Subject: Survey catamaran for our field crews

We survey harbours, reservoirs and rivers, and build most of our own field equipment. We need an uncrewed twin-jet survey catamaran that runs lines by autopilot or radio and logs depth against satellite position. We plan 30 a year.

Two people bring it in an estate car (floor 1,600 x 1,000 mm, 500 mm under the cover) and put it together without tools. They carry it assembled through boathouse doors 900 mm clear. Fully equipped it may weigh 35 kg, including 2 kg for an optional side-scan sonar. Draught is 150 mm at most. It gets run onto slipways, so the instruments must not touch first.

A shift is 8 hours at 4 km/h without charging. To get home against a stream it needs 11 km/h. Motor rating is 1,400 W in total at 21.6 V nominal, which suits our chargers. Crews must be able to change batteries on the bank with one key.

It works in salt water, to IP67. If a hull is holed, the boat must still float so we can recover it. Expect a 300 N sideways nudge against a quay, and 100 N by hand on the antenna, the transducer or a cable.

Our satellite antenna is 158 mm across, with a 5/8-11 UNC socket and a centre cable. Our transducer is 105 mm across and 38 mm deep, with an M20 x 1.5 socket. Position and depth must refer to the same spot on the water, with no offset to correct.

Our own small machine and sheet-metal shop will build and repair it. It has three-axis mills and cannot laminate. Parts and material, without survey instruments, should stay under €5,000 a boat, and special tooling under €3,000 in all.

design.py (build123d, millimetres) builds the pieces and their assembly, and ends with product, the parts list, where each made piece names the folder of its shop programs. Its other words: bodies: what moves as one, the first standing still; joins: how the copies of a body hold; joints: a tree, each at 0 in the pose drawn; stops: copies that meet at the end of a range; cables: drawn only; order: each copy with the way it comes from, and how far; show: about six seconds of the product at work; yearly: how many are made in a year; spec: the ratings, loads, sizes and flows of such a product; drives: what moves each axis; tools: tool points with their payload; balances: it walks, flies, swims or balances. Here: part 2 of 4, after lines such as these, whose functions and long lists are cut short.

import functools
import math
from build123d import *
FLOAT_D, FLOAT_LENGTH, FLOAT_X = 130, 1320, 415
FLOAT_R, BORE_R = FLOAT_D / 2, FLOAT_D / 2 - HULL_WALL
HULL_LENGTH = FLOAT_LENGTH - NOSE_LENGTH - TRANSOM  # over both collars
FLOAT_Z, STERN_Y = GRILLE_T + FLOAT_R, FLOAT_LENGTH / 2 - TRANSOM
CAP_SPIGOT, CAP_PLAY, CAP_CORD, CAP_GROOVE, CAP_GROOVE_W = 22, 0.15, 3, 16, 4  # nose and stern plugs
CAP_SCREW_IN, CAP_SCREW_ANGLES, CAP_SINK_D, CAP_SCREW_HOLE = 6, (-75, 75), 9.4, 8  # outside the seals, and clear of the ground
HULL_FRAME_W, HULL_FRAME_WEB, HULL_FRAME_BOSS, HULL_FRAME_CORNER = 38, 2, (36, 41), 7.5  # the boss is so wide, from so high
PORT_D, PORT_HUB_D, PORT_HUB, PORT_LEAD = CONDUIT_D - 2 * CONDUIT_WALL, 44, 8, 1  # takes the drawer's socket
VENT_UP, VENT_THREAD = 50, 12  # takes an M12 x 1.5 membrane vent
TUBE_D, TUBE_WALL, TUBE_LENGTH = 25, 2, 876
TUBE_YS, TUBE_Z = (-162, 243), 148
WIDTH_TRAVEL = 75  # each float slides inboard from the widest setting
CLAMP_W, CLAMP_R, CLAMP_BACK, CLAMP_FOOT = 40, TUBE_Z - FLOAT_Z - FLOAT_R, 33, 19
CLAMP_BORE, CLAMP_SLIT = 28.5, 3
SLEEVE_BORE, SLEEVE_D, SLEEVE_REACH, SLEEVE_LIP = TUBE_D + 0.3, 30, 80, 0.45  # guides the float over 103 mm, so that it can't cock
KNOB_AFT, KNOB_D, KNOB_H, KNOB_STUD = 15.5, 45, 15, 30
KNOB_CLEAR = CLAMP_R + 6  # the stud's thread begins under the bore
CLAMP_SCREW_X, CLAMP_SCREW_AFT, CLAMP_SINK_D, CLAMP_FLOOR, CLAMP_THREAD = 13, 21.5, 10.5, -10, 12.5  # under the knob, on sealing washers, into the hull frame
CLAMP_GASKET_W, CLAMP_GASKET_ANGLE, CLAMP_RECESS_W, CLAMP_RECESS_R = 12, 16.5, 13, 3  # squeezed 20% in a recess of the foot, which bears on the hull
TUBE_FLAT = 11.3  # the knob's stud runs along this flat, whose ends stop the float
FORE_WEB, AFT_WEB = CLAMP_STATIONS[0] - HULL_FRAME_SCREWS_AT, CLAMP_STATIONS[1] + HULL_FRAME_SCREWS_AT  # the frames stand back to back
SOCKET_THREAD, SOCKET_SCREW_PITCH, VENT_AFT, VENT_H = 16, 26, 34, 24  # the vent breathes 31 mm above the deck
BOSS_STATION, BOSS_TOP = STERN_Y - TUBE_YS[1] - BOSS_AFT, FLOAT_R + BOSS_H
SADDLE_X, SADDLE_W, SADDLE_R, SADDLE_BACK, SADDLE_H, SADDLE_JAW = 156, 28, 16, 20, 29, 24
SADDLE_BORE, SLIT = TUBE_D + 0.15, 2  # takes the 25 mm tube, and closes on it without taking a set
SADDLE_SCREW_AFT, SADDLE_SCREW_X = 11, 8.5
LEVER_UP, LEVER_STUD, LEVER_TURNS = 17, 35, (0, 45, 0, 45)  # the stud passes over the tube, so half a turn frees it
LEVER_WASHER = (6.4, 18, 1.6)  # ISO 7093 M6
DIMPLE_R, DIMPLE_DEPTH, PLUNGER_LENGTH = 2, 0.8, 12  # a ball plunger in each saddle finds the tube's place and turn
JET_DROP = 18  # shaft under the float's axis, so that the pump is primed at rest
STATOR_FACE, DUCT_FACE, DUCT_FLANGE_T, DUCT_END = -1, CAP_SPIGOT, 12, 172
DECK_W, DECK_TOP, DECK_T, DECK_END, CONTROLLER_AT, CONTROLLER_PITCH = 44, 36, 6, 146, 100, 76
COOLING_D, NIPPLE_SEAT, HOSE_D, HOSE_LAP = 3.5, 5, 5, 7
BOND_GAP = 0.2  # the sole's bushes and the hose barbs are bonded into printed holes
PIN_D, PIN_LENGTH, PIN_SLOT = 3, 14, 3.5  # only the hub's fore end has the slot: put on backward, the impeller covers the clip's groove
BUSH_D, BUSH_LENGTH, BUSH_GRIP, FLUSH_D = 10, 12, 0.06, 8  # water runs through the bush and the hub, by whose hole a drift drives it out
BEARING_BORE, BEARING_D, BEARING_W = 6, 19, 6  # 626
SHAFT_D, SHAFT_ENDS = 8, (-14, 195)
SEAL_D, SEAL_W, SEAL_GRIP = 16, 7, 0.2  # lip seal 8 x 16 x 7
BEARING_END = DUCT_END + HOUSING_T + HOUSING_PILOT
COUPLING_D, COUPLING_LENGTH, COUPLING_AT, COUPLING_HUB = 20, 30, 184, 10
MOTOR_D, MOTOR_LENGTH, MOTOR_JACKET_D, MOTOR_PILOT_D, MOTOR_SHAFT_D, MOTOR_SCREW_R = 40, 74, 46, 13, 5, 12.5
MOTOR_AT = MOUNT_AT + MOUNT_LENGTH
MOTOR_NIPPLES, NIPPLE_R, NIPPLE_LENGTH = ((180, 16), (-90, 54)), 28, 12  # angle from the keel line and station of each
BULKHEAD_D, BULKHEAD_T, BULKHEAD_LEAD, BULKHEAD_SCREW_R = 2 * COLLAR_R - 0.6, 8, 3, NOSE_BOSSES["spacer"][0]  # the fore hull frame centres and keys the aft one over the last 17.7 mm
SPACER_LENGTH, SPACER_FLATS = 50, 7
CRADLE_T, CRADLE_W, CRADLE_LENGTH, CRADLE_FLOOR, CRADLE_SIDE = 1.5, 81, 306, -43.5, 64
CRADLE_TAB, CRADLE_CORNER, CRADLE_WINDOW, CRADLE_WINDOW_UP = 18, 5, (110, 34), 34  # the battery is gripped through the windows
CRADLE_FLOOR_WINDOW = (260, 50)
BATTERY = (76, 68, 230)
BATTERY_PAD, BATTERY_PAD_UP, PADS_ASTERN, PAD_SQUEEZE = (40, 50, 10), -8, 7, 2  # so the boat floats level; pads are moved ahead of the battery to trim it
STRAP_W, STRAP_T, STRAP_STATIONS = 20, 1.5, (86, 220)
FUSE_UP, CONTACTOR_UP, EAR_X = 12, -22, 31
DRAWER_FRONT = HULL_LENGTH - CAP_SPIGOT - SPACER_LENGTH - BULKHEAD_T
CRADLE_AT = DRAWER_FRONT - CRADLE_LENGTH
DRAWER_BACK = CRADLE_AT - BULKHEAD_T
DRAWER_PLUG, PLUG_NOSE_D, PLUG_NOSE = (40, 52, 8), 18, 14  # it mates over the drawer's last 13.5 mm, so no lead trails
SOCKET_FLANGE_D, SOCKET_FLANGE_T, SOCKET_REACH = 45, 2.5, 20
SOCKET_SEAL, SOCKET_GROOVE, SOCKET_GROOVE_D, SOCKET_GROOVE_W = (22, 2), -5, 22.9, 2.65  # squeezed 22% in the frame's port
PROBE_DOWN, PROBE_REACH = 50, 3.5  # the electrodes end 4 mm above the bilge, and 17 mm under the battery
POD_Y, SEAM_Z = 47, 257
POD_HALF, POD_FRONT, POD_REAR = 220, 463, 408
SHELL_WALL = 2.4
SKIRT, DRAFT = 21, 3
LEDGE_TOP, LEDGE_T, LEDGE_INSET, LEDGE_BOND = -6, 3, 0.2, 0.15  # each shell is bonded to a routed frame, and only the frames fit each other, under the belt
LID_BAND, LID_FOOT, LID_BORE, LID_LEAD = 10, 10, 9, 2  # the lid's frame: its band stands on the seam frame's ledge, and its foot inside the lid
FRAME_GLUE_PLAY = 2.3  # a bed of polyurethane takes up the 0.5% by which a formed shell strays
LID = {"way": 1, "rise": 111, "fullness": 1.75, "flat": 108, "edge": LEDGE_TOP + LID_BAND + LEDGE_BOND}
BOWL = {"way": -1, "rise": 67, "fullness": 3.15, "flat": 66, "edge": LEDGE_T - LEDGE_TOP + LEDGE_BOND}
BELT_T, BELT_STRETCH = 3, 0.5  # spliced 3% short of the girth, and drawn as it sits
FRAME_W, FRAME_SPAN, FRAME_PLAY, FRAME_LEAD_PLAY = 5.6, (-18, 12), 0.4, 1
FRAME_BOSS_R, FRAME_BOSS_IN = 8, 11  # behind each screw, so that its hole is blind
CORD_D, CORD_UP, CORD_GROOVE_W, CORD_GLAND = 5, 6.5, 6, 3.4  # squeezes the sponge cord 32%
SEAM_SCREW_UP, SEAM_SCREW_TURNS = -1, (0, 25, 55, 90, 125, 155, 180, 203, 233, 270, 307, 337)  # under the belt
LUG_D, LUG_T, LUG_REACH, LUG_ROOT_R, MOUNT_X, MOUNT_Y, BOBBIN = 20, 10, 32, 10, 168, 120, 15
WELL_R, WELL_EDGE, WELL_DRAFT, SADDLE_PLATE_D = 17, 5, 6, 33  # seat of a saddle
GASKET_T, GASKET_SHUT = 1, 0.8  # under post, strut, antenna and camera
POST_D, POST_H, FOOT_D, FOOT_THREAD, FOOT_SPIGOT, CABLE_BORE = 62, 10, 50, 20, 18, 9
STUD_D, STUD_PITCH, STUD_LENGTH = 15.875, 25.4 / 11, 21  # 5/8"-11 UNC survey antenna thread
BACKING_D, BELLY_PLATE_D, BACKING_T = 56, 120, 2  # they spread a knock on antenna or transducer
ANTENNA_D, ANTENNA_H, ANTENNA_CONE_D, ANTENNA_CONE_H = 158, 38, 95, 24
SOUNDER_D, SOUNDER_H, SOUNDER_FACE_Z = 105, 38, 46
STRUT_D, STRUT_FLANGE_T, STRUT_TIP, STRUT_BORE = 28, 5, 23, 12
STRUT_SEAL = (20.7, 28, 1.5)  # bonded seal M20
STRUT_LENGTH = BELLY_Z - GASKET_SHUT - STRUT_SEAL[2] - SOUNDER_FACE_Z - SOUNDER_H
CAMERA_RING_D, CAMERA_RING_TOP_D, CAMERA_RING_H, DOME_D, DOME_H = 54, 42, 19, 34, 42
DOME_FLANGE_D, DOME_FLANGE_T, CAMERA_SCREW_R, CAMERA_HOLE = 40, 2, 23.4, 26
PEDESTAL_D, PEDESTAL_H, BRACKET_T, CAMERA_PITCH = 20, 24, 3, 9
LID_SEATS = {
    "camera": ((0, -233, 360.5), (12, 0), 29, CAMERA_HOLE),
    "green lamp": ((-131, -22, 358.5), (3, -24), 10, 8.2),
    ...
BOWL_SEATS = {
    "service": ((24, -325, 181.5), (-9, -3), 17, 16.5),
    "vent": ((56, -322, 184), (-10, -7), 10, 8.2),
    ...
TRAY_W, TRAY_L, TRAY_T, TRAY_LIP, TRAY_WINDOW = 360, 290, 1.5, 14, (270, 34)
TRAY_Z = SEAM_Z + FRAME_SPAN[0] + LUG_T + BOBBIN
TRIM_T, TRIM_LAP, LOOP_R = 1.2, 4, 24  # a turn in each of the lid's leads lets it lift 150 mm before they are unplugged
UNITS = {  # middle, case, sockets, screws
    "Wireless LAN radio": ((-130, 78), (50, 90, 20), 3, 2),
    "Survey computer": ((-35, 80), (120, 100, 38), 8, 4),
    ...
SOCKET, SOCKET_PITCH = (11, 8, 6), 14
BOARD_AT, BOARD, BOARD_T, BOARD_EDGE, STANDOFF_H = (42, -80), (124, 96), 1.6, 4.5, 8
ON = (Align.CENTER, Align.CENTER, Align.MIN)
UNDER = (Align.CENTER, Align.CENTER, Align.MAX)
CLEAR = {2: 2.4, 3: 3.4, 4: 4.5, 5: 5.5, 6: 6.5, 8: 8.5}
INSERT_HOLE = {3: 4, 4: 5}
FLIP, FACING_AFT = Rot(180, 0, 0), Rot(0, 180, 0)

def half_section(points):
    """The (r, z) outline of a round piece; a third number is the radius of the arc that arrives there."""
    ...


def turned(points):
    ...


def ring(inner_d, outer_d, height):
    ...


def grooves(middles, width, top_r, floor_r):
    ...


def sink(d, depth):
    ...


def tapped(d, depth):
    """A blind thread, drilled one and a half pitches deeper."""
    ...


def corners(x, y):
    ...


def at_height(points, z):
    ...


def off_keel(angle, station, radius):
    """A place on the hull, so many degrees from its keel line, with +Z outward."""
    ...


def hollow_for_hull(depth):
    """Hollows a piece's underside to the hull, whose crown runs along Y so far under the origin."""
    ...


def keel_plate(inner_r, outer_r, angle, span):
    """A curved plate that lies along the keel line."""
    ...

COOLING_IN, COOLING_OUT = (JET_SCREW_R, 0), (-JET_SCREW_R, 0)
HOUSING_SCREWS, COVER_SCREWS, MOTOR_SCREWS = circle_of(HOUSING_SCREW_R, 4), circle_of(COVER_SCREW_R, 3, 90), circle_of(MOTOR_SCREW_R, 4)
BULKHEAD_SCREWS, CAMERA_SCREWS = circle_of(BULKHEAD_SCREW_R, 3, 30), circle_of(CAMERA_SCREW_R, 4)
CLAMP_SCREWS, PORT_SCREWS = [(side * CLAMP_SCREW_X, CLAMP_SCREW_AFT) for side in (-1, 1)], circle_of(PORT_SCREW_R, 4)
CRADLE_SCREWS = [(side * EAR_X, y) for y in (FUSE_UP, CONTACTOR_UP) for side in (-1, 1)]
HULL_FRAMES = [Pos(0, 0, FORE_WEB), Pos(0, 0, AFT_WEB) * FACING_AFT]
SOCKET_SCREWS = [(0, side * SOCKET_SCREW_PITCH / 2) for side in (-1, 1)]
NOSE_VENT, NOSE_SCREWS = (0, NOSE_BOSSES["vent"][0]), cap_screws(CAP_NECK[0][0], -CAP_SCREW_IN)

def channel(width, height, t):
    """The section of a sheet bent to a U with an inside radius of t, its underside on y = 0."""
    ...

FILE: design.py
def make_battery_cradle():
    with BuildPart() as cradle:
        extrude(Pos(0, CRADLE_FLOOR, CRADLE_CORNER) * channel(CRADLE_W, CRADLE_SIDE, CRADLE_T), CRADLE_LENGTH - 2 * CRADLE_CORNER, dir=(0, 0, 1))
        for side in (-1, 1):  # each side ends in two tabs
            foot = Plane((side * CRADLE_W / 2, CRADLE_FLOOR + CRADLE_CORNER, CRADLE_LENGTH / 2), x_dir=(0, 0, -side), z_dir=(0, 1, 0))
            extrude(foot * channel(CRADLE_LENGTH, CRADLE_TAB, CRADLE_T), CRADLE_SIDE - CRADLE_CORNER, dir=(0, 1, 0))
        with BuildSketch(Plane.YZ):
            with Locations((CRADLE_FLOOR + CRADLE_WINDOW_UP, CRADLE_LENGTH / 2)):
                SlotOverall(*CRADLE_WINDOW, rotation=90)
        extrude(amount=CRADLE_W, both=True, mode=Mode.SUBTRACT)
        with BuildSketch(Plane.XZ.offset(-CRADLE_FLOOR)):
            with Locations((0, CRADLE_LENGTH / 2)):
                SlotOverall(*CRADLE_FLOOR_WINDOW, rotation=90)
        extrude(amount=-CRADLE_T, mode=Mode.SUBTRACT)
        with Locations(*CRADLE_SCREWS):
            Hole(CLEAR[4] / 2)
    return cradle.part


def make_battery_pad():
    with BuildPart() as pad:
        with BuildSketch():
            RectangleRounded(*BATTERY_PAD[:2], 4)
        extrude(amount=BATTERY_PAD[2])
    return pad.part


# ================================================================ frame
KNOB_STOPS = (FLOAT_X - WIDTH_TRAVEL + 0.15, FLOAT_X - 0.15)


def make_cross_tube():
    with BuildPart() as tube:
        with BuildSketch(Plane.YZ):
            Circle(TUBE_D / 2)
            Circle(TUBE_D / 2 - TUBE_WALL, mode=Mode.SUBTRACT)
        extrude(amount=TUBE_LENGTH / 2, both=True)
        with BuildSketch():
            with Locations(*[(side * sum(KNOB_STOPS) / 2, TUBE_FLAT + 4) for side in (-1, 1)]):
                SlotCenterToCenter(KNOB_STOPS[1] - KNOB_STOPS[0], 8)
        extrude(amount=TUBE_D, both=True, mode=Mode.SUBTRACT)
        with Locations(*[(side * SADDLE_X, TUBE_D / 2 - DIMPLE_DEPTH + DIMPLE_R) for side in (-1, 1)]):
            Sphere(DIMPLE_R, mode=Mode.SUBTRACT)
    return tube.part


CLAMP_CHAMFER = 0.3


def make_float_clamp():
    with BuildPart() as clamp:
        with BuildSketch(Plane.YZ):
            with Locations((0, (CLAMP_R - CLAMP_FOOT) / 2)):
                SlotOverall(CLAMP_R + CLAMP_FOOT, 2 * CLAMP_R, rotation=90)
                Rectangle(CLAMP_BACK, CLAMP_R + CLAMP_FOOT, align=(Align.MIN, Align.CENTER))
            fillet(vertices().group_by(Axis.X)[-1].sort_by(Axis.Y)[-1], 2)
            Circle(CLAMP_BORE / 2, mode=Mode.SUBTRACT)
        extrude(amount=CLAMP_W / 2, both=True)
        chamfer(clamp.edges().filter_by(GeomType.CIRCLE).filter_by(lambda e: abs(e.radius - CLAMP_BORE / 2) < 0.01), CLAMP_CHAMFER)
        hollow_for_hull(CLAMP_R)
        with BuildSketch(Plane.XY.offset(-CLAMP_R - FLOAT_R)):  # recess for the gasket
            with Locations((FLOAT_R + GASKET_SHUT - CLAMP_RECESS_R, CLAMP_SCREW_AFT)):
                SlotCenterToCenter(CLAMP_RECESS_W, 2 * CLAMP_RECESS_R, rotation=90)
        revolve(axis=Axis((0, 0, -CLAMP_R - FLOAT_R), (0, 1, 0)), mode=Mode.SUBTRACT)
        Box(CLAMP_W, CLAMP_BACK, CLAMP_SLIT, align=(Align.CENTER, Align.MIN, Align.CENTER), mode=Mode.SUBTRACT)
        with Locations((0, KNOB_AFT, CLAMP_R)):
            sink(CLEAR[8], KNOB_CLEAR)
            sink(8, CLAMP_R + CLAMP_FOOT)
        with Locations(*at_height(CLAMP_SCREWS, CLAMP_R)):
            sink(CLAMP_SINK_D, CLAMP_R - CLAMP_FLOOR)
            sink(CLEAR[5], CLAMP_R + CLAMP_FOOT)
    return clamp.part


CLAMP_GASKET_SPAN, CLAMP_GASKET_HOLES = (-CLAMP_GASKET_W / 2, CLAMP_GASKET_W / 2), [side * math.degrees(math.asin(CLAMP_SCREW_X / (FLOAT_R + GASKET_T / 2))) for side in (-1, 1)]


def make_clamp_gasket():
    with BuildPart() as gasket:
        add(keel_plate(FLOAT_R, FLOAT_R + GASKET_T, CLAMP_GASKET_ANGLE, CLAMP_GASKET_SPAN))
        with Locations(*[off_keel(angle, 0, FLOAT_R) for angle in CLAMP_GASKET_HOLES]):
            Hole(CLEAR[5] / 2, 2 * GASKET_T)
    return gasket.part


SLEEVE_SEAT, SLEEVE_END, SLEEVE_R = CLAMP_W / 2 + 0.1, -CLAMP_W / 2 - 3, CLAMP_BORE / 2 - 0.03
SLEEVE_OUTSIDE = [
    (SLEEVE_R - 0.4, SLEEVE_END), (SLEEVE_R + SLEEVE_LIP, SLEEVE_END + 2), (SLEEVE_R + SLEEVE_LIP, -SLEEVE_SEAT), (SLEEVE_R, -SLEEVE_SEAT), (SLEEVE_R, SLEEVE_SEAT),
    (SLEEVE_D / 2, SLEEVE_SEAT), (SLEEVE_D / 2, SLEEVE_REACH - 4), (SLEEVE_D / 2 - 1, SLEEVE_REACH),
]
SLEEVE_INSIDE = [(SLEEVE_BORE / 2 + 0.8, SLEEVE_REACH), (SLEEVE_BORE / 2, SLEEVE_REACH - 2), (SLEEVE_BORE / 2, SLEEVE_END + 0.5), (SLEEVE_BORE / 2 + 0.5, SLEEVE_END)]
SLEEVE_SLIT_END, SLEEVE_NOTCH = CLAMP_W / 2 + 5, (9, 8.5)  # the notch, so wide from so far aft, passes the knob's stud


def make_clamp_sleeve():
    """+Z runs inboard from the middle of the clamp, into which its slit end snaps."""
    with BuildPart() as sleeve:
        revolve(half_section(SLEEVE_OUTSIDE + SLEEVE_INSIDE), Axis.Z)
        with BuildSketch(Plane.XZ):
            SlotCenterToCenter(2 * SLEEVE_SLIT_END, CLAMP_SLIT, rotation=90)
        extrude(amount=-SLEEVE_D, mode=Mode.SUBTRACT)
        with Locations((0, SLEEVE_NOTCH[1])):
            Box(SLEEVE_D, SLEEVE_D, SLEEVE_NOTCH[0], align=(Align.CENTER, Align.MIN, Align.CENTER), mode=Mode.SUBTRACT)
    return sleeve.part


SADDLE_SCREWS, SADDLE_THREAD = [(side * SADDLE_SCREW_X, SADDLE_SCREW_AFT) for side in (-1, 1)], 12


def make_pod_saddle():
    with BuildPart() as saddle:
        with BuildSketch(Plane.YZ):
            with BuildLine():
                Polyline((-SADDLE_R, 0), (-SADDLE_R, SADDLE_JAW), (SLIT / 2, SADDLE_JAW), (SLIT / 2, SADDLE_H), (SADDLE_BACK, SADDLE_H), (SADDLE_BACK, 0))
                RadiusArc((SADDLE_BACK, 0), (SADDLE_BACK - SADDLE_R, -SADDLE_R), SADDLE_R)
                Line((SADDLE_BACK - SADDLE_R, -SADDLE_R), (0, -SADDLE_R))
                RadiusArc((0, -SADDLE_R), (-SADDLE_R, 0), SADDLE_R)
            make_face()
            Circle(SADDLE_BORE / 2, mode=Mode.SUBTRACT)
        extrude(amount=SADDLE_W / 2, both=True)
        chamfer(saddle.edges().filter_by(GeomType.CIRCLE).filter_by(lambda e: abs(e.radius - SADDLE_BORE / 2) < 0.01), 0.5)
        Box(SADDLE_W, SLIT, SADDLE_H, align=ON, mode=Mode.SUBTRACT)
        with Locations(Pos(0, -SADDLE_R, LEVER_UP) * Rot(90, 0, 0)):
            sink(CLEAR[6], SADDLE_R)
            sink(6, SADDLE_R + SADDLE_BACK)
        with Locations(Pos(0, SADDLE_BACK) * Rot(-90, 0, 0)):  # for the ball plunger
            sink(5, SADDLE_BACK)
        with Locations(*at_height(SADDLE_SCREWS, SADDLE_H)):
            tapped(5, SADDLE_THREAD)
    return saddle.part


def make_saddle_plate():
    with BuildPart() as plate:
        with BuildSketch():
            with Locations((0, SADDLE_SCREW_AFT)):
                Circle(SADDLE_PLATE_D / 2)
            with Locations(*SADDLE_SCREWS):
                Circle(CLEAR[5] / 2, mode=Mode.SUBTRACT)
        extrude(amount=BACKING_T)
    return plate.part


# ================================================================ pod
POD = Pos(0, POD_Y, SEAM_Z)
LEAN = math.tan(math.radians(DRAFT))
SADDLES = [Pos(side * SADDLE_X, y, TUBE_Z) for y in TUBE_YS for side in (-1, 1)]
TRAY_MOUNTS = corners(MOUNT_X, MOUNT_Y)


def rim(turn):
    """A point of the pod's egg-shaped outline at the seam, and the way out there; turn is 0 to port and 90 aft."""
    s, c = math.sin(math.radians(turn)), math.cos(math.radians(turn))
    mean, more = (POD_REAR + POD_FRONT) / 2, (POD_REAR - POD_FRONT) / 2
    return Vector(POD_HALF * c, (mean + more * s) * s), Vector((mean + 2 * more * s) * c, POD_HALF * s).normalized()


RIM = [rim(90 + k * 360 / 32) for k in range(32)]


def closed_curve(points, z):
    return Wire([Edge.make_spline([p + Vector(0, 0, z) for p in points], periodic=True, parameters=list(range(len(points) + 1)))])


def plan(z, inset):
    return Face(closed_curve([p - out * inset for p, out in RIM], z))


def dome_section(form, k, wall):
    """The k-th of 13 level sections of a shell's dome, or of the room that lies a wall inside it."""
    power, rise = form["fullness"], form["rise"]
    last = math.asin((form["flat"] / rise) ** (power / 2))
    height = rise * math.sin(last * (k / 12) ** (power / 2)) ** (2 / power)
    outside = lambda h, p, out: (p - out * LEAN * (SKIRT + h)) * (1 - (h / rise) ** power) ** (1 / power)
    slope = lambda p, out: math.atan2(0.01, (outside(height, p, out) - outside(height + 0.01, p, out)).dot(out))
    drop = wall * (math.cos(slope(*rim(0))) if 0 < k < 12 else k / 12)
    points = [outside(height, p, out) - out * (wall - drop * math.cos(slope(p, out))) / math.sin(slope(p, out)) for p, out in RIM]
    return Face(closed_curve(points, form["way"] * (SKIRT + height - drop)))


def seat(name):
    """Where a fitting stands on the pod, with +Z outward."""
    place, lean, _, _ = (LID_SEATS | BOWL_SEATS)[name]
    return Location(place, (*lean, 0)) * (FLIP if name in BOWL_SEATS else Location())


def seam_screws(inset):
    return [Location(Plane(p - out * inset + Vector(0, 0, SEAM_SCREW_UP), x_dir=(0, 0, 1), z_dir=out)) for p, out in map(rim, SEAM_SCREW_TURNS)]


def well(wall):
    with BuildPart() as boss:
        foot = WELL_R + WELL_EDGE - wall
        Cone(foot, foot + 45 * math.tan(math.radians(WELL_DRAFT)), 45, align=ON)
        fillet(boss.edges().sort_by(Axis.Z)[0], WELL_EDGE - wall)
    return Pos(0, SADDLE_SCREW_AFT, SADDLE_H + wall) * boss.part


def shell_body(form, wall=0, past=0):
    """A shell as a solid with its seats; with wall, the room inside it, which runs past the seam."""
    seats, past = LID_SEATS if form is LID else BOWL_SEATS, past or -form["edge"]
    with BuildPart() as body:
        loft([dome_section(form, k, wall) for k in range(13)])
        loft([plan(-form["way"] * past, wall - LEAN * past), dome_section(form, 0, wall)], ruled=True)
        for name, (_, _, radius, _) in seats.items():
            if radius:
                with Locations(POD.inverse() * seat(name) * Pos(0, 0, -wall)):
                    Cone(radius - 0.4 * wall + 10, radius - 0.4 * wall, 10, align=UNDER)
        if form is BOWL:
            add([POD.inverse() * saddle * well(wall) for saddle in SADDLES])
    return body.part


LID_HOLES = [(POD.inverse() * seat(name), row[3]) for name, row in LID_SEATS.items()] + [(POD.inverse() * seat("camera") * Pos(*p), CLEAR[3]) for p in CAMERA_SCREWS]
BOWL_HOLES = [(POD.inverse() * seat(name), row[3]) for name, row in BOWL_SEATS.items()] + [(POD.inverse() * saddle * Pos(*p, SADDLE_H) * FLIP, CLEAR[5]) for saddle in SADDLES for p in SADDLE_SCREWS]


def make_upper_shell():
    with BuildPart() as shell:
        add(shell_body(LID))
        add(shell_body(LID, SHELL_WALL, past=5), mode=Mode.SUBTRACT)
        add([place * Solid.make_cylinder(d / 2, SHELL_WALL + 2, Plane.XY.offset(-SHELL_WALL - 1)) for place, d in LID_HOLES], mode=Mode.SUBTRACT)
    return shell.part


def make_lower_shell():
    with BuildPart() as shell:
        add(shell_body(BOWL))
        add(shell_body(BOWL, SHELL_WALL, past=5), mode=Mode.SUBTRACT)
        add([place * Solid.make_cylinder(d / 2, SHELL_WALL + 2, Plane.XY.offset(-SHELL_WALL - 1)) for place, d in BOWL_HOLES], mode=Mode.SUBTRACT)
    return shell.part


FRAME_OUT, FRAME_FOOT, CORD_FLOOR = LID_BORE + FRAME_PLAY, SHELL_WALL - LEAN * FRAME_SPAN[0] + FRAME_GLUE_PLAY, LID_BORE + CORD_GLAND
SEAM_INSERTS, SEAM_HOLE, SEAM_SINK_D = seam_screws(FRAME_OUT), 6.5, 7


def make_lid_frame():
    with BuildPart() as frame:
        extrude(plan(LEDGE_TOP, LEDGE_INSET), LID_BAND, dir=(0, 0, 1))
        extrude(plan(LEDGE_TOP + LID_BAND, FRAME_FOOT), LID_FOOT, dir=(0, 0, 1))
        extrude(plan(LEDGE_TOP, LID_BORE), LID_BAND + LID_FOOT, dir=(0, 0, 1), mode=Mode.SUBTRACT)
        loft([plan(LEDGE_TOP - 1, LID_BORE - LID_LEAD - 1), plan(LEDGE_TOP + LID_LEAD + 1, LID_BORE + 1)], ruled=True, mode=Mode.SUBTRACT)  # lead-in for the cord
        with Locations(*seam_screws(LEDGE_INSET)):
            CounterSinkHole(CLEAR[3] / 2, SEAM_SINK_D / 2, LID_BORE + 1, 90)
    return frame.part


def make_seam_frame():
    (bottom, top), groove = FRAME_SPAN, CORD_UP - CORD_GROOVE_W / 2
    with BuildPart() as opening:
        extrude(plan(bottom, FRAME_OUT + FRAME_W), top - bottom, dir=(0, 0, 1))
        with Locations(*[place * Pos(bottom - SEAM_SCREW_UP, 0) * Rot(0, 90, 0) for place in seam_screws(FRAME_BOSS_IN)]):
            Cylinder(FRAME_BOSS_R, top - bottom, align=ON, mode=Mode.SUBTRACT)
        fillet([e for e in opening.edges() if abs((e @ 1 - e @ 0).Z) > 1], LUG_ROOT_R)
    with BuildPart() as frame:
        extrude(plan(bottom, FRAME_FOOT), LEDGE_TOP - LEDGE_T - bottom, dir=(0, 0, 1))
        extrude(plan(LEDGE_TOP - LEDGE_T, LEDGE_INSET), LEDGE_T, dir=(0, 0, 1))
        extrude(plan(LEDGE_TOP, FRAME_OUT), groove - LEDGE_TOP, dir=(0, 0, 1))
        extrude(plan(groove, CORD_FLOOR), CORD_GROOVE_W, dir=(0, 0, 1))
        extrude(plan(groove + CORD_GROOVE_W, LID_BORE + FRAME_LEAD_PLAY), top - groove - CORD_GROOVE_W, dir=(0, 0, 1))
        add(opening.part, mode=Mode.SUBTRACT)
        with BuildSketch(Plane.XY.offset(bottom)):  # lugs for the tray's rubber mounts
            for x, y in TRAY_MOUNTS:
                with Locations((x, y)):
                    Circle(LUG_D / 2)
                    Rectangle(LUG_REACH, LUG_D, rotation=0 if x > 0 else 180, align=(Align.MIN, Align.CENTER))
        extrude(amount=LUG_T)
        fillet([e for e in frame.edges() if abs(abs((e @ 1 - e @ 0).Z) - LUG_T) < 0.01 and abs((e @ 0).X) > MOUNT_X + 1], LUG_ROOT_R)
        with Locations(*at_height(TRAY_MOUNTS, bottom + LUG_T)):
            sink(INSERT_HOLE[4], LUG_T)
        with Locations(*SEAM_INSERTS):
            Hole(INSERT_HOLE[3] / 2, SEAM_HOLE)
    return frame.part


def make_belt():
    with BuildPart() as belt:
        extrude(plan(-SKIRT, BELT_STRETCH - BELT_T), 2 * SKIRT, dir=(0, 0, 1))
        extrude(plan(-SKIRT, BELT_STRETCH), 2 * SKIRT, dir=(0, 0, 1), mode=Mode.SUBTRACT)
    return belt.part


def unit_screws(name):
    _, (w, l, _), _, count = UNITS[name]
    return corners(w / 2 - 7, l / 2 - 7)[:count]


def unit_sockets(name):
    """A row of sockets on the case's top, at the side toward the tray's cable window."""
    (_, y), (_, l, h), count, _ = UNITS[name]
    return [((k - (count - 1) / 2) * SOCKET_PITCH, math.copysign(l / 2 - 9, -y), h) for k in range(count)]


UNIT_SCREWS = [(UNITS[name][0][0] + x, UNITS[name][0][1] + y) for name in UNITS for x, y in unit_screws(name)]
BOARD_HOLES = [(i * (BOARD[0] / 2 - BOARD_EDGE), j * (BOARD[1] / 2 - BOARD_EDGE)) for i in (-1, 0, 1) for j in (-1, 1)]
STANDOFFS = [(BOARD_AT[0] + x, BOARD_AT[1] + y) for x, y in BOARD_HOLES]
TRAY_HOLES = [(UNIT_SCREWS, CLEAR[3]), (STANDOFFS, 4.2), (TRAY_MOUNTS, CLEAR[4])]


def make_equipment_tray():
    with BuildPart() as tray:
        extrude(Plane.YZ * Pos(0, TRAY_T) * Rot(0, 0, 180) * channel(TRAY_L, TRAY_LIP, TRAY_T), TRAY_W / 2, both=True)
        with BuildSketch():
            SlotOverall(*TRAY_WINDOW)
            for points, d in TRAY_HOLES:
                with Locations(*points):
                    Circle(d / 2)
        extrude(amount=TRAY_T, mode=Mode.SUBTRACT)
    return tray.part


def make_power_board():
    with BuildPart() as board:
        with BuildSketch():
            Rectangle(*BOARD)
            with Locations(*BOARD_HOLES):
                Circle(3.2 / 2, mode=Mode.SUBTRACT)
        extrude(amount=BOARD_T)
    return board.part


POST_OUTSIDE = [
    (FOOT_THREAD / 2 - 1, -FOOT_SPIGOT), (FOOT_THREAD / 2, 1 - FOOT_SPIGOT), (FOOT_THREAD / 2, -3), (FOOT_THREAD / 2 - 1.2, -3), (FOOT_THREAD / 2 - 1.2, 0),
    (POST_D / 2 - 0.5, 0), (POST_D / 2, 0.5), (POST_D / 2, POST_H - 1), (POST_D / 2 - 1, POST_H),
    (STUD_D / 2 - 1.6, POST_H), (STUD_D / 2 - 1.6, POST_H + 4), (STUD_D / 2, POST_H + 4), (STUD_D / 2, POST_H + STUD_LENGTH - 1.5), (STUD_D / 2 - 1.5, POST_H + STUD_LENGTH),
]
STRUT_OUTSIDE = POST_OUTSIDE[:5] + [
    (FOOT_D / 2 - 0.5, 0), (FOOT_D / 2, 0.5), (FOOT_D / 2, STRUT_FLANGE_T), (STRUT_D / 2, STRUT_FLANGE_T + 6), (STRUT_D / 2, STRUT_LENGTH - 0.5), (STRUT_D / 2 - 0.5, STRUT_LENGTH),
    (FOOT_THREAD / 2 - 1.2, STRUT_LENGTH), (FOOT_THREAD / 2 - 1.2, STRUT_LENGTH + 3), (FOOT_THREAD / 2, STRUT_LENGTH + 3), (FOOT_THREAD / 2, STRUT_LENGTH + STRUT_TIP - 1), (FOOT_THREAD / 2 - 1, STRUT_LENGTH + STRUT_TIP),
]


def make_antenna_post():
    with BuildPart() as post:
        revolve(half_section([(0, -FOOT_SPIGOT), *POST_OUTSIDE, (0, POST_H + STUD_LENGTH)]), Axis.Z)
        Hole(CABLE_BORE / 2)
    return post.part


def make_sounder_strut():
    with BuildPart() as strut:
        revolve(half_section([(0, -FOOT_SPIGOT), *STRUT_OUTSIDE, (0, STRUT_LENGTH + STRUT_TIP)]), Axis.Z)
        Hole(STRUT_BORE / 2)
    return strut.part


def make_foot_gasket():
    with BuildPart() as gasket:
        with BuildSketch():
            Circle(FOOT_D / 2 - 1)
            Circle(FOOT_THREAD / 2 + 0.25, mode=Mode.SUBTRACT)
        extrude(amount=GASKET_T)
    return gasket.part


def backing(d):
    with BuildPart() as plate:
        with BuildSketch():
            Circle(d / 2)
            Circle(FOOT_THREAD / 2 + 0.25, mode=Mode.SUBTRACT)
        extrude(amount=BACKING_T)
    return plate.part


def make_backing_washer():
    return backing(BACKING_D)


def make_belly_plate():
    return backing(BELLY_PLATE_D)


RING_OUTSIDE = [(CAMERA_RING_D / 2 - 0.5, 0), (CAMERA_RING_D / 2, 0.5), (CAMERA_RING_D / 2, CAMERA_RING_H / 2), (CAMERA_RING_TOP_D / 2, CAMERA_RING_H, -14)]
RING_INSIDE = [(DOME_D / 2 + 0.2, CAMERA_RING_H), (DOME_D / 2 + 0.2, DOME_FLANGE_T), (DOME_FLANGE_D / 2 + 0.2, DOME_FLANGE_T), (DOME_FLANGE_D / 2 + 0.2, 0)]
RING_THREAD = 7


def make_camera_ring():
    with BuildPart() as camera_ring:
        revolve(half_section(RING_OUTSIDE + RING_INSIDE), Axis.Z)
        with Locations(*[Pos(*p) * FLIP for p in CAMERA_SCREWS]):
            tapped(3, RING_THREAD)
    return camera_ring.part


def make_camera_gasket():
    with BuildPart() as gasket:
        with BuildSketch():
            Circle(CAMERA_RING_D / 2)
            Circle(CAMERA_HOLE / 2, mode=Mode.SUBTRACT)
            with Locations(*CAMERA_SCREWS):
                Circle(CLEAR[3] / 2, mode=Mode.SUBTRACT)
        extrude(amount=GASKET_T)
    return gasket.part


def make_camera_bracket():
    with BuildPart() as bracket:
        Cylinder(CAMERA_RING_D / 2, BRACKET_T, align=UNDER)
        Cylinder(PEDESTAL_D / 2, PEDESTAL_H, align=ON)
        with Locations((0, 0, PEDESTAL_H - 2)):
            sink(PEDESTAL_D - 4, PEDESTAL_H + BRACKET_T)
        Hole(4 / 2)
        with GridLocations(CAMERA_PITCH, 0, 2, 1):
            Hole(CLEAR[2] / 2)
        with Locations(*CAMERA_SCREWS):
            Hole(CLEAR[3] / 2)
    return bracket.part


# ================================================================ bought parts
def screw(kind, d, length):
    """ISO 4762 cap, ISO 7380 button, ISO 7045 pan or ISO 10642 countersunk screw."""
    head_r = {"cap": {3: 2.75, 4: 3.5, 5: 4.25}, "button": {3: 2.85, 4: 3.8, 5: 4.75}, "pan": {2: 2}, "sunk": {3: 3.36, 4: 4.48}}[kind][d]
    head = {
        "cap": [(d / 2, 0), (head_r, 0), (head_r, 0.9 * d), (head_r - 0.1 * d, d), (0, d)],
        "button": [(d / 2, 0), (head_r, 0), (head_r, 0.08 * d), (0.5 * d, 0.55 * d, -d), (0, 0.55 * d)],
        "pan": [(d / 2, 0), (head_r, 0), (head_r, 0.36 * d), (0.6 * d, 0.8 * d), (0, 0.8 * d)],
        "sunk": [(d / 2, d / 2 - head_r), (head_r, 0), (0, 0)],
    }[kind]
    with BuildPart() as piece:
        revolve(half_section([(0, -length), (0.38 * d, -length), (d / 2, 0.12 * d - length), *head]), Axis.Z)
        with BuildSketch(Plane.XY.offset(head[-1][1])):
            RegularPolygon((0.4 if kind == "cap" else 0.31) * d, 6, major_radius=False)
        extrude(amount=-0.38 * d, mode=Mode.SUBTRACT)
    return piece.part


def thin_nut(d, across, height=None):
    with BuildPart() as nut:
        with BuildSketch():
            RegularPolygon(across / 2, 6, major_radius=False)
            Circle(d / 2, mode=Mode.SUBTRACT)
        extrude(amount=height or d / 2)
    return nut.part


def make_lock_nut():
    with BuildPart() as nut:
        with BuildSketch():
            RegularPolygon(7 / 2, 6, major_radius=False)
        extrude(amount=3.2)
        with Locations((0, 0, 3.2)):
            Cone(3.3, 2.8, 1.8, align=ON)
        Hole(4 / 2)
    return nut.part


def insert(d, length, outside=None):
    r = (outside or INSERT_HOLE[d]) / 2
    return turned([(d / 2, -length), (r, -length), (r, 0), (d / 2, 0)])


def o_ring(bore, cord):
    with BuildPart() as piece:
        Torus((bore + cord) / 2, cord / 2)
    return piece.part


def cap_seal(groove_r):
    """As it sits, stretched onto its groove's floor."""
    return o_ring(2 * groove_r - 0.3, CAP_CORD)


def e_clip(groove, outside, thickness):
    with BuildPart() as clip:
        with BuildSketch():
            Circle(outside / 2)
            Circle(groove / 2, mode=Mode.SUBTRACT)
            Rectangle(0.83 * groove, outside, align=(Align.CENTER, Align.MIN), mode=Mode.SUBTRACT)
        extrude(amount=thickness)
    return clip.part


def make_lip_seal():
    r, out = SHAFT_D / 2, (SEAL_D + SEAL_GRIP) / 2
    return turned([(r + 0.4, SEAL_W), (r - 0.15, 2), (r + 1, 1), (r + 1.4, SEAL_W - 1.5), (out - 1.2, SEAL_W - 1.5), (out - 1.2, 0), (out, 0), (out, SEAL_W)])


COUPLING_SCREWS = [Pos(6, 2.5, z) * Rot(-90, 0, 0) for z in (COUPLING_HUB / 2, COUPLING_LENGTH - COUPLING_HUB / 2)]


def make_coupling():
    with BuildPart() as coupling:
        Cylinder(COUPLING_D / 2, COUPLING_LENGTH, align=ON)
        with Locations(FLIP):
            sink(BEARING_BORE, COUPLING_LENGTH / 2)
        with Locations((0, 0, COUPLING_LENGTH)):
            sink(MOTOR_SHAFT_D, COUPLING_LENGTH / 2)
        for z in (COUPLING_HUB, COUPLING_LENGTH - COUPLING_HUB - 1):  # joints between hubs and spider
            with Locations((0, 0, z)):
                add(ring(COUPLING_D - 2, COUPLING_D + 1, 1), mode=Mode.SUBTRACT)
        for place in COUPLING_SCREWS:  # slit hubs
            with Locations((0, 0, place.position.Z)):
                Box(COUPLING_D, 1, COUPLING_HUB + 1, align=(Align.MIN, Align.CENTER, Align.CENTER), mode=Mode.SUBTRACT)
            with Locations(place * FLIP):
                sink(6, COUPLING_D)
            with Locations(place):
                sink(CLEAR[3], place.position.Y)
                sink(3, COUPLING_D)
    return coupling.part

def beaded_nipple(length):
    return turned([(0, 0), (2, 0), (2, length - 3), (2.3, length - 2.7), (1.8, length), (0, length)])


def make_motor_stator():
    r, jacket, pilot = MOTOR_D / 2, MOTOR_JACKET_D / 2, MOTOR_PILOT_D / 2 - 0.02
    with BuildPart() as motor:
        case = [(2.55, -1.5), (pilot, -1.5), (pilot, 0), (r, 0), (r, 10), (jacket, 10), (jacket, 60), (r, 60), (r, MOTOR_LENGTH), (0, MOTOR_LENGTH)]
        room = [(0, MOTOR_LENGTH - 2), (2.55, MOTOR_LENGTH - 2), (2.55, 62.1), (9.5, 62.1), (9.5, 9.9), (2.55, 9.9)]
        revolve(half_section(case + room), Axis.Z)
        with Locations(*[Pos(*p) * FLIP for p in MOTOR_SCREWS]):
            sink(3, 6)
        with Locations(*[off_keel(angle, z, NIPPLE_R) for angle, z in MOTOR_NIPPLES]):  # water jacket's elbows
            with Locations((0, 0, 3)):
                Cylinder(3.5, 9, align=UNDER)
            with Locations(Rot(0, -90, 0)):
                add(beaded_nipple(NIPPLE_LENGTH))
    return motor.part


def make_motor_rotor():
    r = MOTOR_SHAFT_D / 2
    return turned([(0, -20), (r - 0.4, -20), (r, -19.6), (r, 10), (9, 10), (9, 62), (r, 62), (r, MOTOR_LENGTH - 3), (0, MOTOR_LENGTH - 3)])


def eared_case(w, l, h, ear_pitch, hole):
    """A potted case on a base with two screw ears along x."""
    with BuildPart() as case:
        with BuildSketch():
            RectangleRounded(w, l, 3)
        extrude(amount=h)
        with BuildSketch():
            SlotCenterToCenter(ear_pitch, 10)
            with GridLocations(ear_pitch, 0, 2, 1):
                Circle(hole / 2, mode=Mode.SUBTRACT)
        extrude(amount=2)
    return case.part


CONTROLLER, CONTACTOR, FUSE_HOLDER = (66, 40, 22), (48, 40, 42), (50, 20, 22)
CONTROLLER_SOCKETS, CONTROLLER_SOCKET_DEPTH = (((-8, 10), (21, 10)), ((9, 15), (10, 6))), 4  # XT90 and signals, facing the open stern


def make_speed_controller():
    with BuildPart() as controller:
        add(eared_case(*CONTROLLER, CONTROLLER_PITCH, CLEAR[3]))
        with Locations(*[Pos(0, 15, 5) * Rot(0, 90 * end, 0) for end in (-1, 1)]):  # water tube through the cold plate
            add(beaded_nipple(CONTROLLER[0] / 2 + 8))
        for (across, up), size in CONTROLLER_SOCKETS:
            with Locations((-CONTROLLER[0] / 2, across, up)):
                Box(CONTROLLER_SOCKET_DEPTH, *size, align=(Align.MIN, Align.CENTER, Align.CENTER), mode=Mode.SUBTRACT)
    return controller.part


def make_contactor():
    with BuildPart() as contactor:
        add(eared_case(*CONTACTOR, 2 * EAR_X, CLEAR[4]))
        with Locations(*at_height(((-13, 0), (13, 0)), CONTACTOR[2])):
            Cylinder(3, 6, align=ON)
    return contactor.part


def make_fuse_holder():
    with BuildPart() as holder:
        add(eared_case(*FUSE_HOLDER, 2 * EAR_X, CLEAR[4]))
        with Locations(*at_height(((-16, 0), (0, 0), (16, 0)), FUSE_HOLDER[2])):
            Cylinder(3, 6, align=ON)
    return holder.part


def make_battery():
    with BuildPart() as battery:
        with BuildSketch():
            RectangleRounded(*BATTERY[:2], 4, align=(Align.CENTER, Align.MIN))
        extrude(amount=BATTERY[2])
        with Locations((0, BATTERY[1], BATTERY[2] - 30)):  # XT90 socket
            Box(24, 14, 20, align=(Align.CENTER, Align.MIN, Align.CENTER))
    return battery.part


def make_battery_strap():
    side = [(CRADLE_W / 2, 0), (CRADLE_W / 2, CRADLE_SIDE + 1), (BATTERY[0] / 2, CRADLE_T + BATTERY[1])]
    with BuildPart() as strap:
        with BuildSketch():
            with BuildLine():
                FilletPolyline(*side, *[(-x, y) for x, y in side[::-1]], radius=2 * CRADLE_T, close=True)
            loop = make_face()
            offset(amount=STRAP_T)
            add(loop, mode=Mode.SUBTRACT)
        extrude(amount=STRAP_W / 2, both=True)
    return strap.part


def make_drawer_spacer():
    with BuildPart() as spacer:
        with BuildSketch():
            RegularPolygon(SPACER_FLATS / 2, 6, major_radius=False)
        extrude(amount=SPACER_LENGTH)
        Cylinder(4 / 2, SPACER_LENGTH + 8, align=ON)
        with Locations(FLIP):
            sink(4, 10)
    return spacer.part


def make_hose_barb():
    return turned([(1.2, -NIPPLE_SEAT), (NIPPLE_SEAT / 2, -NIPPLE_SEAT), (NIPPLE_SEAT / 2, BOND_GAP), (3.2, BOND_GAP), (3.2, 3), (1.8, 3), (1.8, 7), (2.2, 7), (1.7, 11), (1.2, 11)])


def make_hose_clip():
    with BuildPart() as clip:
        with BuildSketch():
            Circle(HOSE_D / 2 + 0.5)
            Circle(HOSE_D / 2, mode=Mode.SUBTRACT)
        extrude(amount=1.5, both=True)
    return clip.part


def make_window_trim():
    length, width = TRAY_WINDOW
    with BuildPart() as trim:
        with BuildSketch(Plane.XY.offset(-TRIM_T)):
            SlotOverall(length + 2 * TRIM_LAP, width + 2 * TRIM_LAP)
            SlotOverall(length - 2 * TRIM_T, width - 2 * TRIM_T, mode=Mode.SUBTRACT)
        extrude(amount=TRAY_T + 2 * TRIM_T)
        with BuildSketch():
            Rectangle(2 * length, 2 * width)
            SlotOverall(length, width, mode=Mode.SUBTRACT)
        extrude(amount=TRAY_T, mode=Mode.SUBTRACT)
    return trim.part


def make_knob():
    r = KNOB_D / 2
    with BuildPart() as knob:
        revolve(half_section([(0, -KNOB_STUD), (3.2, -KNOB_STUD), (4, 0.8 - KNOB_STUD), (4, 0), (10, 0), (r - 1, 2), (r, 3), (r, KNOB_H - 4), (r - 3, KNOB_H - 1, -3), (0, KNOB_H, -190)]), Axis.Z)
        with PolarLocations(r + 2, 16):
            Hole(3, KNOB_H + 1)
    return knob.part


def make_lever():
    with BuildPart() as lever:
        with BuildSketch(Plane.XY.offset(5)):
            with BuildLine():
                FilletPolyline((0, 0), (-38, 11), (-61, 49), radius=25)
            trace(line_width=10)
            with Locations((-61, 49)):
                Circle(6)
        extrude(amount=9)
        revolve(half_section([(0, -LEVER_STUD), (2.4, -LEVER_STUD), (3, 0.6 - LEVER_STUD), (3, 0), (7, 0), (8, 4), (8, 15), (6, 17), (0, 17)]), Axis.Z)
        with BuildSketch(Plane.XY.offset(17)):  # head of the screw that holds the handle on its stud
            Circle(4.75)
            Circle(4, mode=Mode.SUBTRACT)
            RegularPolygon(3 / 2, 6, major_radius=False)
        extrude(amount=-2, mode=Mode.SUBTRACT)
    return lever.part


def make_tube_plug():
    r, bore = TUBE_D / 2 - 0.1, TUBE_D / 2 - TUBE_WALL
    ribs = [point for z in (-2, -5, -8) for point in ((bore + 0.2, z - 0.5), (bore + 0.2, z - 1.5), (bore - 0.5, z - 3))]
    return turned([(0, 2), (r - 1, 2), (r, 1), (r, 0), (bore - 0.5, 0), *ribs, (bore - 2.5, -11), (bore - 2.5, 0), (0, 0)])


def panel_part(thread, reach, outside):
    """A sealed panel fitting: its thread reaches through the wall to -z, and outside is its shape above the seat."""
    return turned([(0, -reach), (thread / 2 - 0.5, -reach), (thread / 2, 0.5 - reach), (thread / 2, 0), *outside])


DECK_SOCKET_REACH, DECK_SOCKET_WAYS, DECK_SOCKET_WAY = 14, 3.2, (10, 5)


def make_drawer_socket():
    """It is drawn out at the bow with its loom, once that is unplugged from the controller and the deck socket."""
    r, body, top = PLUG_NOSE_D / 2 + 0.2, PORT_D / 2 - 0.1, DRAWER_BACK - DRAWER_PLUG[2] - FORE_WEB - HULL_FRAME_WEB - 0.5
    with BuildPart() as socket:
        barrel = [(0, -SOCKET_REACH), (body - 1, -SOCKET_REACH), (body, 2 - SOCKET_REACH), *grooves([SOCKET_GROOVE], SOCKET_GROOVE_W, body, SOCKET_GROOVE_D / 2), (body, 0)]
        revolve(half_section(barrel + [(SOCKET_FLANGE_D / 2, 0), (SOCKET_FLANGE_D / 2, SOCKET_FLANGE_T), (body, SOCKET_FLANGE_T), (body, top), (0, top)]), Axis.Z)
        with Locations(*PORT_SCREWS):
            Hole(CLEAR[3] / 2)
        with Locations((0, 0, top)):
            sink(2 * r, PLUG_NOSE)
            Cone(r, r + 1.5, 2, align=UNDER, mode=Mode.SUBTRACT)
    return socket.part


def make_drawer_plug():
    r, (_, _, h) = PLUG_NOSE_D / 2, DRAWER_PLUG
    with BuildPart() as plug:
        with Locations((0, FUSE_UP)):
            add(eared_case(*DRAWER_PLUG, 2 * EAR_X, CLEAR[4]))
        revolve(half_section([(0, h), (r, h), (r, h + PLUG_NOSE - 2), (r - 1, h + PLUG_NOSE), (0, h + PLUG_NOSE)]), Axis.Z)
    return plug.part


def make_deck_socket():
    with BuildPart() as socket:
        add(panel_part(SOCKET_THREAD, DECK_SOCKET_REACH, [(10, 0), (10, 3), (7, 3), (7, 10), (0, 10)]))
        with BuildSketch():
            SlotCenterToCenter(SOCKET_SCREW_PITCH, 9, rotation=90)
            with Locations(*SOCKET_SCREWS):
                Circle(CLEAR[3] / 2, mode=Mode.SUBTRACT)
        extrude(amount=2)
        with BuildSketch(Plane.XY.offset(-DECK_SOCKET_REACH)):  # for two keyed plugs: the drawer's loom, and the motor room's signals
            with GridLocations(2 * DECK_SOCKET_WAYS, 0, 2, 1):
                SlotOverall(*DECK_SOCKET_WAY, rotation=90)
        extrude(amount=4, mode=Mode.SUBTRACT)
    return socket.part


def make_leak_probe():
    with BuildPart() as probe:
        Box(20, 12, 6, align=ON)
        with Locations(*[Pos(side * 5, -6, 3) * Rot(90, 0, 0) for side in (-1, 1)]):  # electrodes
            Cylinder(1, PROBE_REACH, align=ON)
    return probe.part


def make_plunger():
    ball = DIMPLE_DEPTH + 0.1
    with BuildPart() as plunger:
        revolve(half_section([(0, -ball), (1.35, 0, -1.5), (2, 0), (2.5, 0.5), (2.5, PLUNGER_LENGTH), (0, PLUNGER_LENGTH)]), Axis.Z)
        with BuildSketch(Plane.XY.offset(PLUNGER_LENGTH)):
            RegularPolygon(2.5 / 2, 6, major_radius=False)
        extrude(amount=-2, mode=Mode.SUBTRACT)
    return plunger.part


def make_drive_pin():
    r = PIN_D / 2
    return turned([(0, 0), (r - 0.3, 0), (r, 0.3), (r, PIN_LENGTH - 0.3), (r - 0.3, PIN_LENGTH), (0, PIN_LENGTH)])


def make_stator_bush():
    r = (BUSH_D + BUSH_GRIP) / 2
    return turned([(BEARING_BORE / 2 + 0.5, 0), (r, 0), (r, BUSH_LENGTH - 0.8), (r - 0.4, BUSH_LENGTH), (BEARING_BORE / 2, BUSH_LENGTH), (BEARING_BORE / 2, 0.5)])


def make_plug():
    with BuildPart() as plug:
        revolve(half_section([(7, 0), (9, 0), (9, 14), (7, 16), (0, 16), (0, 7), (7, 7)]), Axis.Z)
        with Locations(Pos(0, 0, 11) * Rot(0, 90, 0)):
            Cone(4.8, 4, 26, align=ON)
        with Locations(FLIP):
            sink(14, 7)
    return plug.part


def make_antenna_base():
    r, h = ANTENNA_D / 2 - 3, ANTENNA_CONE_H
    return turned([(STUD_D / 2, 0), (POST_D / 2, 0), (ANTENNA_CONE_D / 2, h), (r, h + 1), (r, h + 4), (0, h + 4), (0, STUD_LENGTH + 1), (STUD_D / 2, STUD_LENGTH + 1)])


def make_antenna_radome():
    r, z = ANTENNA_D / 2, ANTENNA_CONE_H + 1
    return turned([(r - 3, z), (r - 1, z), (r, z + 3), (r - 12, z + 25, -24), (0, z + ANTENNA_H, -185), (0, z + ANTENNA_H - 3), (r - 14, z + 22.5, 182), (r - 3, z + 3, 21)])


def make_transducer():
    r = SOUNDER_D / 2
    return turned([(FOOT_THREAD / 2, 0), (STRUT_D / 2 + 4, 0), (r, 16, -55), (r, SOUNDER_H - 4), (r - 4, SOUNDER_H, -4), (0, SOUNDER_H), (0, STRUT_TIP), (FOOT_THREAD / 2, STRUT_TIP)])


def make_camera_dome():
    r, z = DOME_D / 2, DOME_H - DOME_D / 2
    return turned([(r - 1.5, 0), (DOME_FLANGE_D / 2, 0), (DOME_FLANGE_D / 2, DOME_FLANGE_T), (r, DOME_FLANGE_T), (r, z), (0, DOME_H, -r), (0, DOME_H - 1.5), (r - 1.5, z, r - 1.5)])


def make_camera():
    with BuildPart() as camera:
        Box(14, 12, 14, align=ON)
        with Locations(Pos(0, -6, 7) * Rot(90, 0, 0)):
            Cylinder(5, 6, align=ON)
        with Locations(*[Pos(side * CAMERA_PITCH / 2, 0) * FLIP for side in (-1, 1)]):
            sink(2, 4)
    return camera.part


def make_seam_cord():
    path = closed_curve([p - out * (CORD_FLOOR - CORD_D / 2 + 0.1) for p, out in RIM], CORD_UP).edge()
    with BuildPart() as cord:
        with BuildSketch(Plane(path @ 0, z_dir=path % 0)):
            Circle(CORD_D / 2)
        sweep(path=path, binormal=None, is_frenet=True)
    return cord.part


def make_rubber_mount():
    r = BOBBIN / 2
    return turned([(0, -8), (2, -8), (2, 0), (r, 0), (r, 2), (r, BOBBIN - 2, 14), (r, BOBBIN), (2, BOBBIN), (2, BOBBIN - 6), (0, BOBBIN - 6)])


def unit_case(name):
    w, l, h = UNITS[name][1]
    with BuildPart() as case:
        with BuildSketch():
            RectangleRounded(w, l, 3)
        extrude(amount=h)
        with BuildSketch(Plane.XY.offset(h)):  # keyed socket shrouds
            with Locations(*[p[:2] for p in unit_sockets(name)]):
                Rectangle(*SOCKET[:2])
                Rectangle(SOCKET[0] - 2, SOCKET[1] - 2, mode=Mode.SUBTRACT)
                Rectangle(3, SOCKET[1], align=(Align.CENTER, Align.MIN), mode=Mode.SUBTRACT)
        extrude(amount=SOCKET[2])
        with Locations(*[Pos(*p) * FLIP for p in unit_screws(name)]):
            sink(3, 6)
    return case.part


# ================================================================ places
SIDES = {"starboard": -1, "port": 1}
HULLS = [Pos(side * FLOAT_X, STERN_Y, FLOAT_Z) * Rot(90, 0, 0) for side in SIDES.values()]
JETS = [hull * Pos(0, -JET_DROP, 0) for hull in HULLS]
CLAMPS = [Pos(side * FLOAT_X, y, TUBE_Z) for side in SIDES.values() for y in TUBE_YS]
TRAY = Pos(0, POD_Y, TRAY_Z)
BOARD_PLACE = TRAY * Pos(*BOARD_AT, STANDOFF_H)
CONTROLLER_PLACE = Pos(0, DECK_TOP, CONTROLLER_AT) * Rot(-90, 0, 0) * Rot(0, 0, -90)
BATTERY_PLACE = Pos(0, CRADLE_FLOOR + CRADLE_T, CRADLE_AT + PADS_ASTERN * BATTERY_PAD[2] - PAD_SQUEEZE)
PAD_STATIONS = [DRAWER_FRONT - BATTERY_PAD[2], *(CRADLE_AT + k * BATTERY_PAD[2] for k in range(PADS_ASTERN))]
FUSE_PLACE, CONTACTOR_PLACE = (Pos(0, y, DRAWER_FRONT + BULKHEAD_T) for y in (FUSE_UP, CONTACTOR_UP))
DRAWER_SOCKET_PLACE = HULL_FRAMES[0] * Pos(0, 0, HULL_FRAME_WEB)
PROBE_PLACES = [HULL_FRAMES[1] * Pos(0, -PROBE_DOWN, HULL_FRAME_WEB), Pos(0, -PROBE_DOWN, CRADLE_AT)]  # in the motor's room, and on the drawer
VENT_PLACES = [*(frame * Pos(0, VENT_UP, HULL_FRAME_W) for frame in HULL_FRAMES), Pos(*NOSE_VENT, HULL_LENGTH - CAP_SPIGOT) * FLIP]
LEVER_SEAT = Pos(0, -SADDLE_R, LEVER_UP) * Rot(90, 0, 0)
INSIDE, ON_GASKET = Pos(0, 0, -SHELL_WALL) * FLIP, Pos(0, 0, GASKET_SHUT)
POST_TOP, STRUT_END = seat("antenna") * ON_GASKET * Pos(0, 0, POST_H), seat("strut") * ON_GASKET * Pos(0, 0, STRUT_LENGTH)
ANTENNA_PLACE, SOUNDER_PLACE = POST_TOP * ON_GASKET, STRUT_END * Pos(0, 0, STRUT_SEAL[2])
CAMERA_PLACE = seat("camera") * Pos(0, 0, PEDESTAL_H - SHELL_WALL)
BOSSES = [Pos(side * FLOAT_X, STERN_Y - BOSS_STATION, FLOAT_Z + BOSS_TOP) for side in SIDES.values()]
SOCKETS = [boss * Rot(0, 0, 90 + 90 * side) for boss, side in zip(BOSSES, SIDES.values())]
SOCKETS += [seat(f"{name} socket") * Rot(0, 0, 90 - 90 * side) for name, side in SIDES.items()]
SMALL_FITTINGS = ("green lamp", "red lamp", "starboard stub", "port stub", "beacon", "aerial", "vent")
LARGE_FITTINGS = ("switch", "whip", "service", "starboard socket", "port socket")
FEET = ("antenna", "strut")
NIPPLES = [  # the tip of each, with +Z along its hose: pump, both ends of the controller's plate, both of the motor's jacket, outlet
    Pos(*COOLING_IN, DUCT_FACE + DUCT_FLANGE_T + 11),
    *[Pos(15, DECK_TOP + 5, CONTROLLER_AT) * turn * Pos(0, 0, CONTROLLER[0] / 2 + 8) for turn in (Rot(0, 0, 0), Rot(0, 180, 0))],
    *[Pos(off_keel(angle, MOTOR_AT + z - NIPPLE_LENGTH, NIPPLE_R).position) * Rot(0, 180, 0) for angle, z in MOTOR_NIPPLES],
    Pos(*COOLING_OUT, DUCT_FACE + DUCT_FLANGE_T + 11),
]


def unit_place(name):
    return TRAY * Pos(*UNITS[name][0], TRAY_T)


def copies(piece, bases, *places):
    """The piece at each of the places (locations or points) on each of the bases."""
    return [base * (place if isinstance(place, Location) else Pos(*place)) * piece for base in bases for place in places or [Location()]]


def from_below(points, z):
    return [Pos(x, y, z) * FLIP for x, y in points]


if __name__ == "__main__":
    button_3x6, cap_4x16, long_insert, short_insert = screw("button", 3, 6), screw("cap", 4, 16), insert(4, 8), insert(3, 4)
    sunk_4x10, button_4x18 = screw("sunk", 4, 10), screw("button", 4, 18)
    bearing, sunk_r = (0, 0, BEARING_END - BEARING_W), FLOAT_R - (CAP_SINK_D - 8.96) / 2
    sealing_washer, cap_3x8 = ring(5.3, 10, 1), screw("cap", 3, 8)
    lamp = panel_part(8, 12, [(6, 0), (6, 3), (5, 3), (5, 5), (0, 10, -5)])
    saddle_screws = [Pos(*p, SADDLE_H + SHELL_WALL + BACKING_T) for p in SADDLE_SCREWS]
    assembly = Compound(children=[
        POD * make_lower_shell(),  # Lower shell-1
        POD * make_upper_shell(),  # Upper shell-1
        POD * make_belt(),  # Belt-1
        POD * make_seam_frame(),  # Seam frame-1
        POD * make_lid_frame(),  # Lid frame-1
        POD * make_seam_cord(),  # Seam cord-1
        *copies(short_insert, [POD], *SEAM_INSERTS),  # Seam insert
        *copies(screw("sunk", 3, 14), [POD], *seam_screws(LEDGE_INSET + (SEAM_SINK_D - 6.72) / 2)),  # Seam screw
        *copies(make_pod_saddle(), SADDLES),  # Pod saddle
        *copies(make_saddle_plate(), SADDLES, (0, 0, SADDLE_H + SHELL_WALL)),  # Saddle plate
        *copies(sealing_washer, SADDLES, *saddle_screws),  # Sealing washer
        *copies(screw("button", 5, 16), SADDLES, *[place * Pos(0, 0, 1) for place in saddle_screws]),  # Saddle screw
        *copies(ring(*LEVER_WASHER), SADDLES, LEVER_SEAT),  # Lever washer
        *[saddle * LEVER_SEAT * Pos(0, 0, LEVER_WASHER[2]) * Rot(0, 0, turn) * make_lever() for saddle, turn in zip(SADDLES, LEVER_TURNS)],  # Lever
        *copies(make_plunger(), SADDLES, Pos(0, TUBE_D / 2 + 0.1) * Rot(-90, 0, 0)),  # Ball plunger
        *copies(make_cross_tube(), [Pos(0, y, TUBE_Z) for y in TUBE_YS]),  # Cross tube
        *copies(make_tube_plug(), [Pos(0, y, TUBE_Z) for y in TUBE_YS], *[Pos(side * TUBE_LENGTH / 2, 0) * Rot(0, 90 * side, 0) for side in (-1, 1)]),  # Tube plug
        *copies(long_insert, [POD], *at_height(TRAY_MOUNTS, FRAME_SPAN[0] + LUG_T)),  # Mount insert
        *copies(make_rubber_mount(), [TRAY], *at_height(TRAY_MOUNTS, -BOBBIN)),  # Rubber mount
        TRAY * make_equipment_tray(),  # Equipment tray-1
        TRAY * make_window_trim(),  # Window trim-1
        *copies(screw("button", 4, 6), [TRAY], *at_height(TRAY_MOUNTS, TRAY_T)),  # Tray screw
        *copies(ring(3, 4.2, STANDOFF_H), [TRAY], *STANDOFFS),  # Standoff
        BOARD_PLACE * make_power_board(),  # Power board-1
        *copies(button_3x6, [BOARD_PLACE], *at_height(BOARD_HOLES, BOARD_T)),  # Board screw
        unit_place("Survey computer") * unit_case("Survey computer"),  # Survey computer-1
        unit_place("Sounder unit") * unit_case("Sounder unit"),  # Sounder unit-1
        unit_place("Satellite receiver") * unit_case("Satellite receiver"),  # Satellite receiver-1
        unit_place("Autopilot") * unit_case("Autopilot"),  # Autopilot-1
        unit_place("Wireless LAN radio") * unit_case("Wireless LAN radio"),  # Wireless LAN radio-1
        unit_place("Mobile modem") * unit_case("Mobile modem"),  # Mobile modem-1
        unit_place("Control receiver") * unit_case("Control receiver"),  # Control receiver-1
        *copies(button_3x6, [TRAY], *from_below(UNIT_SCREWS, 0)),  # Unit screw
        *copies(make_foot_gasket(), [*map(seat, FEET), POST_TOP]),  # Foot gasket
        seat("antenna") * INSIDE * make_backing_washer(),  # Backing washer-1
        seat("strut") * INSIDE * make_belly_plate(),  # Belly plate-1
        *copies(thin_nut(FOOT_THREAD, 30), map(seat, FEET), INSIDE * Pos(0, 0, BACKING_T)),  # Foot nut
        seat("antenna") * ON_GASKET * make_antenna_post(),  # Antenna post-1
        ANTENNA_PLACE * make_antenna_base(),  # Antenna base-1
        ANTENNA_PLACE * make_antenna_radome(),  # Antenna radome-1
        seat("strut") * ON_GASKET * make_sounder_strut(),  # Sounder strut-1
        STRUT_END * ring(*STRUT_SEAL),  # Strut seal-1
        SOUNDER_PLACE * make_transducer(),  # Transducer-1
        seat("camera") * make_camera_gasket(),  # Camera gasket-1
        seat("camera") * ON_GASKET * make_camera_dome(),  # Camera dome-1
        seat("camera") * ON_GASKET * make_camera_ring(),  # Camera ring-1
        seat("camera") * Pos(0, 0, -SHELL_WALL) * make_camera_bracket(),  # Camera bracket-1
        CAMERA_PLACE * make_camera(),  # Camera-1
        *copies(screw("pan", 2, 5), [CAMERA_PLACE], *from_below([(side * CAMERA_PITCH / 2, 0) for side in (-1, 1)], -2)),  # Camera screw
        *copies(screw("button", 3, 12), [seat("camera")], *from_below(CAMERA_SCREWS, -SHELL_WALL - BRACKET_T)),  # Ring screw
        seat("whip") * panel_part(16, 14, [(10, 0), (10, 3), (STUD_D / 2, 3), (STUD_D / 2, 11), (0, 11)]),  # Whip socket-1
